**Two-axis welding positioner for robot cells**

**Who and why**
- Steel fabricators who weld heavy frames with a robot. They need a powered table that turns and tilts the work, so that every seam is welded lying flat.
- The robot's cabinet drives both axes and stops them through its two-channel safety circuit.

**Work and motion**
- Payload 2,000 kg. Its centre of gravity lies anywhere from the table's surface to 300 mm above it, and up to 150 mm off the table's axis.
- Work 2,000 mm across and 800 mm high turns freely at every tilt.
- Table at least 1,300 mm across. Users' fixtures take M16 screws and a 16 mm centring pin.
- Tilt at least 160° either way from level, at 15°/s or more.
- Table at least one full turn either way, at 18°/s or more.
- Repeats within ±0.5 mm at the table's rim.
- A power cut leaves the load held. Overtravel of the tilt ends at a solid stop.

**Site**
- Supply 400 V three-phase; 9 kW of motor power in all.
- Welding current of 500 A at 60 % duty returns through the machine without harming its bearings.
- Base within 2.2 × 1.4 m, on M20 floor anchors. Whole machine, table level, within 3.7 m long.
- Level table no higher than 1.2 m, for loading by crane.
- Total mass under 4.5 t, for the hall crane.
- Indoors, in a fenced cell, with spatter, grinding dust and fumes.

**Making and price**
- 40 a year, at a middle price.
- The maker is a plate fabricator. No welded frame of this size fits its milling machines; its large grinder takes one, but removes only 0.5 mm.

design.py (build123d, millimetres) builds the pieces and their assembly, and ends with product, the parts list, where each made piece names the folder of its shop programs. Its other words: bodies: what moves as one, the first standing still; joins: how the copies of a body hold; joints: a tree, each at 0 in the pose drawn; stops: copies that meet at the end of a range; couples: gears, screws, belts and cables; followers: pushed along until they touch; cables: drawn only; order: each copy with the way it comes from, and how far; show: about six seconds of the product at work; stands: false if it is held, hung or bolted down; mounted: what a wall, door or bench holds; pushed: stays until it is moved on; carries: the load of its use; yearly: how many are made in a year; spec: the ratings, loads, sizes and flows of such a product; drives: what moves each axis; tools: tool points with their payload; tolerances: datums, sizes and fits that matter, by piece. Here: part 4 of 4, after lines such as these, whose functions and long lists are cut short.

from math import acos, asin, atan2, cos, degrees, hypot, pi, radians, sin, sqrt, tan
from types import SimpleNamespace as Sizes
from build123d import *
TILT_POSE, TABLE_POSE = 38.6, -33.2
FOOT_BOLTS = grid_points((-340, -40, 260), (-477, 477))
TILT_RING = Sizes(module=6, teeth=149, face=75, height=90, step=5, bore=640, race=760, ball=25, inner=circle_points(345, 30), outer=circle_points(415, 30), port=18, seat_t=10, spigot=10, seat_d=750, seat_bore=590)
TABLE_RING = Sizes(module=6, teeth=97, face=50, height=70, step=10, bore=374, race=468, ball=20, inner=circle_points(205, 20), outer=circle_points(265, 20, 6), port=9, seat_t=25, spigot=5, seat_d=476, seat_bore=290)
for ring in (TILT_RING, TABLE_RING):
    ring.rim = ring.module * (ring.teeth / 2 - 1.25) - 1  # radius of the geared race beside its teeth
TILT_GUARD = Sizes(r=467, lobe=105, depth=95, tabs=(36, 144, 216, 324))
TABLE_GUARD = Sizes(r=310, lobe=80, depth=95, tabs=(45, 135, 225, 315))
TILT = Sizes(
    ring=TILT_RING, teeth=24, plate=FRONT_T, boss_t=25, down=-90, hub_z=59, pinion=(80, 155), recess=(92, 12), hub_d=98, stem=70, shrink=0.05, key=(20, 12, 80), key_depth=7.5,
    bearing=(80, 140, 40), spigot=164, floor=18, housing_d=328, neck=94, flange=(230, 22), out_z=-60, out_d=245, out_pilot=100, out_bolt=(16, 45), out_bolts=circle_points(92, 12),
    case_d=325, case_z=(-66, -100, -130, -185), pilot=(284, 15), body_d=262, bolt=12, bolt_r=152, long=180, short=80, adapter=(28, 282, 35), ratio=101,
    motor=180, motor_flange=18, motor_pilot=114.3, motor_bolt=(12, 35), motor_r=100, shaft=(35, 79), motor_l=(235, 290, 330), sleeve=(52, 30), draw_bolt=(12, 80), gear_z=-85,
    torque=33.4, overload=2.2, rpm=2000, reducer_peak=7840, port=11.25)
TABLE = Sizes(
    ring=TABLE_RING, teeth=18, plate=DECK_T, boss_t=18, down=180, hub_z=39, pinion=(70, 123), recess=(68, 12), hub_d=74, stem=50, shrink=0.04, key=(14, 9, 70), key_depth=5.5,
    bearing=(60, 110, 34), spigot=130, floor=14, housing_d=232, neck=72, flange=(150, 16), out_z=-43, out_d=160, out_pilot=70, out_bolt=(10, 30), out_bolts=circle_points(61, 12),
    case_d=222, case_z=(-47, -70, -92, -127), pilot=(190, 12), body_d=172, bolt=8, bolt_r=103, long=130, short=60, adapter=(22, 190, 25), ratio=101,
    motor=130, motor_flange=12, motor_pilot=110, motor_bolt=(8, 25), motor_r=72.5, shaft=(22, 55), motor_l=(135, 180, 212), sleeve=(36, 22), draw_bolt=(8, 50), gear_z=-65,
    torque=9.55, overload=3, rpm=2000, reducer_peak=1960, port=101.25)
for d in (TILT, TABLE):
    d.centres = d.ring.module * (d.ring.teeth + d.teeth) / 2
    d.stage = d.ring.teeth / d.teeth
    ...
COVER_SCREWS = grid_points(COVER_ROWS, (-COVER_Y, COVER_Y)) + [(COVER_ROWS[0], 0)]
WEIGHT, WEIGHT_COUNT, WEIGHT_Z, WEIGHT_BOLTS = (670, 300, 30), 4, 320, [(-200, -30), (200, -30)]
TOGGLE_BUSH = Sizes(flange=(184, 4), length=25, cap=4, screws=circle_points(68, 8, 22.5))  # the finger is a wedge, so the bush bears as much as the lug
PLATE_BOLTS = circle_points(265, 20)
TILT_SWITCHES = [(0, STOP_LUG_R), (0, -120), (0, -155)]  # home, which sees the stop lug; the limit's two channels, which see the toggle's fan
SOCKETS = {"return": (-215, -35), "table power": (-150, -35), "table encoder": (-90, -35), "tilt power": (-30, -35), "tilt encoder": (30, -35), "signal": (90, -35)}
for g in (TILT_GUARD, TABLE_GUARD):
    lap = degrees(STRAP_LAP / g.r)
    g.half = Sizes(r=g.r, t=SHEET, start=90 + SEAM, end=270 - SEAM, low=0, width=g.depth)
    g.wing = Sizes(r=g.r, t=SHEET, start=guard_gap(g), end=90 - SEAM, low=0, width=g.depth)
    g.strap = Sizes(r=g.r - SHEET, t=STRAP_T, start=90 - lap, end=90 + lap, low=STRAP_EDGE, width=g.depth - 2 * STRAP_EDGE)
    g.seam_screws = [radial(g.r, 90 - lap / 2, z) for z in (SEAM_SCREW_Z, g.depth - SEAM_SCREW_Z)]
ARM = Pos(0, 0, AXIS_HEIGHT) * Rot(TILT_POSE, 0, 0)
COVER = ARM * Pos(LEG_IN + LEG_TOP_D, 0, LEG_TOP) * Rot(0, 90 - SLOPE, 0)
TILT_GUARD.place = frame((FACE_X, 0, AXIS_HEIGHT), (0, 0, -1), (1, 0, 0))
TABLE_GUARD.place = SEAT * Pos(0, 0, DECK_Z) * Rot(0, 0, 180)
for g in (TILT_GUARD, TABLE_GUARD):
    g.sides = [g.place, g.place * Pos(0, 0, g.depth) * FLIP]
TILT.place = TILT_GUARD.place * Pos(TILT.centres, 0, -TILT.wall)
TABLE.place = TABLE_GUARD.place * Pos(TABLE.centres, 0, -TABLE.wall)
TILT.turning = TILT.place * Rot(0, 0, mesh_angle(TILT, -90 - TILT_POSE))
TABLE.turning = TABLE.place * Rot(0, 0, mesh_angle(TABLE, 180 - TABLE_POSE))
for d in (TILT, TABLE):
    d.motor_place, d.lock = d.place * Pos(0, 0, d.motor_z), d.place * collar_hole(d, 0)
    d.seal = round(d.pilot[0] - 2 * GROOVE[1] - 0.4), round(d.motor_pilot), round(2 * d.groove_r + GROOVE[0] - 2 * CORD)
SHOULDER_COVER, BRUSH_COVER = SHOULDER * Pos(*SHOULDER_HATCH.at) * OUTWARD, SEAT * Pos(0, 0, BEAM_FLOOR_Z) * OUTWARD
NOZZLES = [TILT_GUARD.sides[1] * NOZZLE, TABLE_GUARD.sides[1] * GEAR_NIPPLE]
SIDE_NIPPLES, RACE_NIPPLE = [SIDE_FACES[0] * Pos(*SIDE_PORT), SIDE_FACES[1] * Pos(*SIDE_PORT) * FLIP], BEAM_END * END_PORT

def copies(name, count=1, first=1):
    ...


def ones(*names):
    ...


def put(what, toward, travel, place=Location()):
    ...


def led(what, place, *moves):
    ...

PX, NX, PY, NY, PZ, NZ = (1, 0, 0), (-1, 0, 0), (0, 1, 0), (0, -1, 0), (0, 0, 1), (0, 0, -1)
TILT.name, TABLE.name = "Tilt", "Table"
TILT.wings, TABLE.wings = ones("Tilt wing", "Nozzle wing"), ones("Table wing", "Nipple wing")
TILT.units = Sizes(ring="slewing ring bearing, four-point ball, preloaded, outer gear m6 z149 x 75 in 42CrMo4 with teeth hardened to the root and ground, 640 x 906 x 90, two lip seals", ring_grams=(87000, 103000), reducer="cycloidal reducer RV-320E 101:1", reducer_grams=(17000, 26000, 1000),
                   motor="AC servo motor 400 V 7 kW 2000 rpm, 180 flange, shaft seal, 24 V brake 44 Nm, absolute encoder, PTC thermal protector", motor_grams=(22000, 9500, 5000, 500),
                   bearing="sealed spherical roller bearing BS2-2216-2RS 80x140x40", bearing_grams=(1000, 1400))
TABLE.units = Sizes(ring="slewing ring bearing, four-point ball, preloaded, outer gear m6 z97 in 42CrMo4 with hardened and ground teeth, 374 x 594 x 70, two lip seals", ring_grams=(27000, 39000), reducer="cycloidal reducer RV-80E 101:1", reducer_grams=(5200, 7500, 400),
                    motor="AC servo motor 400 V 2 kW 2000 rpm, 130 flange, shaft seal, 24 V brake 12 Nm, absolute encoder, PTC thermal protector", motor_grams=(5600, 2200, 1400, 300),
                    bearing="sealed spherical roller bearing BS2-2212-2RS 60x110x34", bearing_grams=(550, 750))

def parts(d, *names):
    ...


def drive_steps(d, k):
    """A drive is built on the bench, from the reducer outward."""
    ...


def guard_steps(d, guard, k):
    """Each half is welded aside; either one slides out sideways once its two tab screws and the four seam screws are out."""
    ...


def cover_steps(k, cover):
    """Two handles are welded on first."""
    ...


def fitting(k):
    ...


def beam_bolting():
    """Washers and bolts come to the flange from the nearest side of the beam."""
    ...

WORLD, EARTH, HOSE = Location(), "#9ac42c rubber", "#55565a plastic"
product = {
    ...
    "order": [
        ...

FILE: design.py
        {"group": "beam", "steps": [
            {"put": ["Beam deck-1"]}, put(["Table seat-1"], PZ, 30, ARM), put(["Table boss-1"], NZ, 50, ARM), put(["Beam flange-1"], NX, 30), put(copies("Beam web", 2), NZ, 500, ARM), put(copies("Beam rib", 2) + ["Beam clamp bar-1"], NZ, 500, ARM), put(["Beam end-1"], NZ, 500, ARM),
            put(["Beam floor-1"], NZ, 100, ARM),
            drive_steps(TABLE, 1), put(["@Table drive"], NZ, 600, ARM), put(copies("Table drive bolt", 12), NZ, 450, ARM),
            *guard_steps(TABLE, TABLE_GUARD, 1), put(["Gear nipple-1"], PZ, 30, NOZZLES[1]), put(["Nozzle nut-2"], NZ, 20, NOZZLES[1]),
            put(["Grease nipple-5"], PZ, 30, RACE_NIPPLE), led(["Hose fitting-7"], ARM, (-200, 0, 0), (0, 0, -400)), put(["Key hole plug-2"], NZ, 450, ARM),
            {"group": "brush gear", "steps": [
                {"put": ["Brush plate-1"]}, put(copies("Brush holder", 4), PZ, 50, ARM), put(copies("Holder nut", 4), NZ, 40, ARM), put(["Brush link-1"], NZ, 50, ARM), put(copies("Link screw", 2), NZ, 50, ARM),
                put(["Lug washer-1"], PZ, 130, ARM), put(["Lug bolt-1"], PZ, 170, ARM), put(["Cable lug-1"], NZ, 40, ARM), put(["Terminal washer-1"], NZ, 50, ARM), put(["Terminal nut-1"], NZ, 50, ARM),
                put(["Proximity switch-4"], NZ, 80, ARM), put(["Switch nut-4"], NZ, 60, ARM)]},
            put(["@brush gear"], NZ, 600, ARM), put(copies("Brush plate washer", 4), NZ, 450, ARM), put(copies("Brush plate screw", 4), NZ, 450, ARM),
            {"group": "table bearing", "steps": [
                {"put": parts(TABLE, "inner race", "geared race")}, fitting(6), put(["Insulating ring-1"], PZ, 20, ARM), put(copies("Dowel bush", 2), PZ, 40, ARM),
                {"group": "hub", "steps": [{"put": ["Hub-1"]}, put(copies("Hub dowel", 2), NZ, 30, ARM)]}, put(["@hub"], PZ, 50, ARM),
                put(copies("Insulating bush", len(PLATE_BOLTS)), NZ, 90, ARM), put(["Insulating washer-1"], NZ, 30, ARM), put(["Washer plate-1"], NZ, 30, ARM), put(copies("Hub bolt", len(PLATE_BOLTS)), NZ, 120, ARM)]},
            put(["@table bearing"], PZ, 120, ARM), put(copies("Table seat bolt", len(TABLE_RING.inner)), PZ, 130, ARM), put(copies("Beam dowel", 2), NX, 70)]},
        put(copies("Foot dowel", 2), PZ, 50), put(["@column"], PZ, 50), put(copies("Foot bolt", len(FOOT_BOLTS)), PZ, 80),
        drive_steps(TILT, 0), put(["@Tilt drive"], NX, 900), put(copies("Tilt drive bolt", 12), NX, 750),
        *guard_steps(TILT, TILT_GUARD, 0), fitting(1), fitting(2), *[led([f"Hose fitting-{k}"], WORLD, (0, y, 0), (-700, 0, 0)) for k, y in ((3, 160), (4, -160))],
        put(["Gear nozzle-1"], PZ, 30, NOZZLES[0]), put(["Nozzle nut-1"], NZ, 20, NOZZLES[0]),
        put(ones("Toggle bush", "Seat dowel"), PX, 100), put(["Stop toggle-1"], PX, 100), put(["Toggle cap-1"], PX, 100), put(copies("Toggle screw", len(TOGGLE_BUSH.screws)), PX, 100),
        led(["Cable tube-1"], WORLD, (-200, 0, 0), (0, 0, 100), (-700, 0, 0)),
        put(copies("Tube washer", 4), NX, 50), put(copies("Tube screw", 4), NX, 50),
        put(["@leg"], PX, 200), put(copies("Tilt seat bolt", len(TILT_RING.inner)) + ["Key hole plug-1"], NX, 800),
        put(copies("Proximity switch", len(TILT_SWITCHES)), NX, 800), put(copies("Switch nut", len(TILT_SWITCHES)), NX, 800),
        put(["@beam"], PX, 50), *beam_bolting(),
        put(["Cable clamp-1"], PZ, 30), put(["Cable clamp-2"], PZ, 30), put(copies("Clamp washer", 2), PZ, 30), put(copies("Clamp screw", 2), PZ, 60),
        put(["Cable clamp-3"], PX, 220), put(["Cable clamp-4"], PX, 220), put(copies("Clamp washer", 2, 3), PX, 220), put(copies("Clamp screw", 2, 3), PX, 220),
        *[put(what, NZ, 300, ARM) for what in (["Cable clamp-5"], ["Cable clamp-6"], copies("Clamp washer", 2, 5), copies("Clamp screw", 2, 5), ["Earth washer-3"], ["Bond screw-2"])],
        put(["Earth washer-2"], PZ, 30), put(["Bond screw-1"], PZ, 30),
        put(copies("Faceplate dowel", 2), PZ, 50, ARM),
        {"group": "faceplate", "steps": [{"put": ["Faceplate-1"]}, put(["Collector-1"], NZ, 30, ARM), put(copies("Collector screw", 4), NZ, 50, ARM), put(["Switch dog-1"], NZ, 30, ARM)]},
        put(["@faceplate"], PZ, 120, ARM), put(copies("Faceplate screw", len(PLATE_BOLTS)), PZ, 70, ARM),
        *[put(copies(name, 4), NZ, 560, ARM) for name in ("Brush", "Brush spring", "Brush cap", "Pigtail lug", "Pigtail washer", "Pigtail screw")],
        *[put([weight], PX, 300) for weight in copies("Counterweight", WEIGHT_COUNT)], put(copies("Weight bolt", 2), PX, 250),
        {"group": "connector panel", "steps": [
            {"put": ["Connector plate-1"]}, put(copies("Standoff", 4) + ["Earth stud-1"], NX, 40), put(["Return socket-1"] + copies("Power socket", 2) + copies("Signal socket", 3), NX, 50),
            put(["Earth washer-1"], PX, 50), put(copies("Socket nut", len(SOCKETS)) + ["Earth nut-1"], PX, 50), put(ones("Junction board", "Battery box"), PX, 50), put(copies("Board screw", 4) + copies("Battery screw", 2), PX, 50)]},
        put(["@connector panel"], NX, 150), put(copies("Panel screw", 8), NX, 30),
        put(ones("Side hatch", "Low hatch", "Nameplate", "Grease nipple"), NY, 30), put(["Side hatch-2", "Low hatch-2", "Grease nipple-2"], PY, 30), put(ones("Top hatch", "Lamp stalk"), PZ, 100),
        put(copies("Hatch screw", 8) + copies("Nameplate rivet", 4), NY, 30), put(copies("Hatch screw", 8, 9), PY, 30), put(copies("Hatch screw", 4, 17), PZ, 30),
        *cover_steps(0, "Service cover-1"), *cover_steps(1, "Service cover-2"), *cover_steps(2, "Shoulder cover-1"),
        put(["Brush hatch-1"], PZ, 30, BRUSH_COVER), put(copies("Service screw", 4, 19), PZ, 30, BRUSH_COVER),
        {"group": "cover", "steps": [{"put": ["Arm cover-1"]}, put(copies("Handle", 2), PZ, 20, COVER)]},
        put(["@cover"], PZ, 40, COVER), put(copies("Cover screw", len(COVER_SCREWS)), PZ, 30, COVER),
    ],
    "show": [{"move": {"tilt": -TILT_POSE, "table": -TABLE_POSE}, "seconds": 1}, {"move": {"tilt": 45 - TILT_POSE}, "seconds": 1}, {"move": {"table": 360 - TABLE_POSE}, "seconds": 2.5, "steady": True},
             {"move": {"tilt": 100 - TILT_POSE, "table": 180 - TABLE_POSE}, "seconds": 1.2}, {"move": {"tilt": -90 - TILT_POSE, "table": -TABLE_POSE}, "seconds": 2}, {"move": {"tilt": 0, "table": 0}, "seconds": 1.5}],
    "spec": {"grams": 3400000, "volts": 400, "watts": 9000},
}
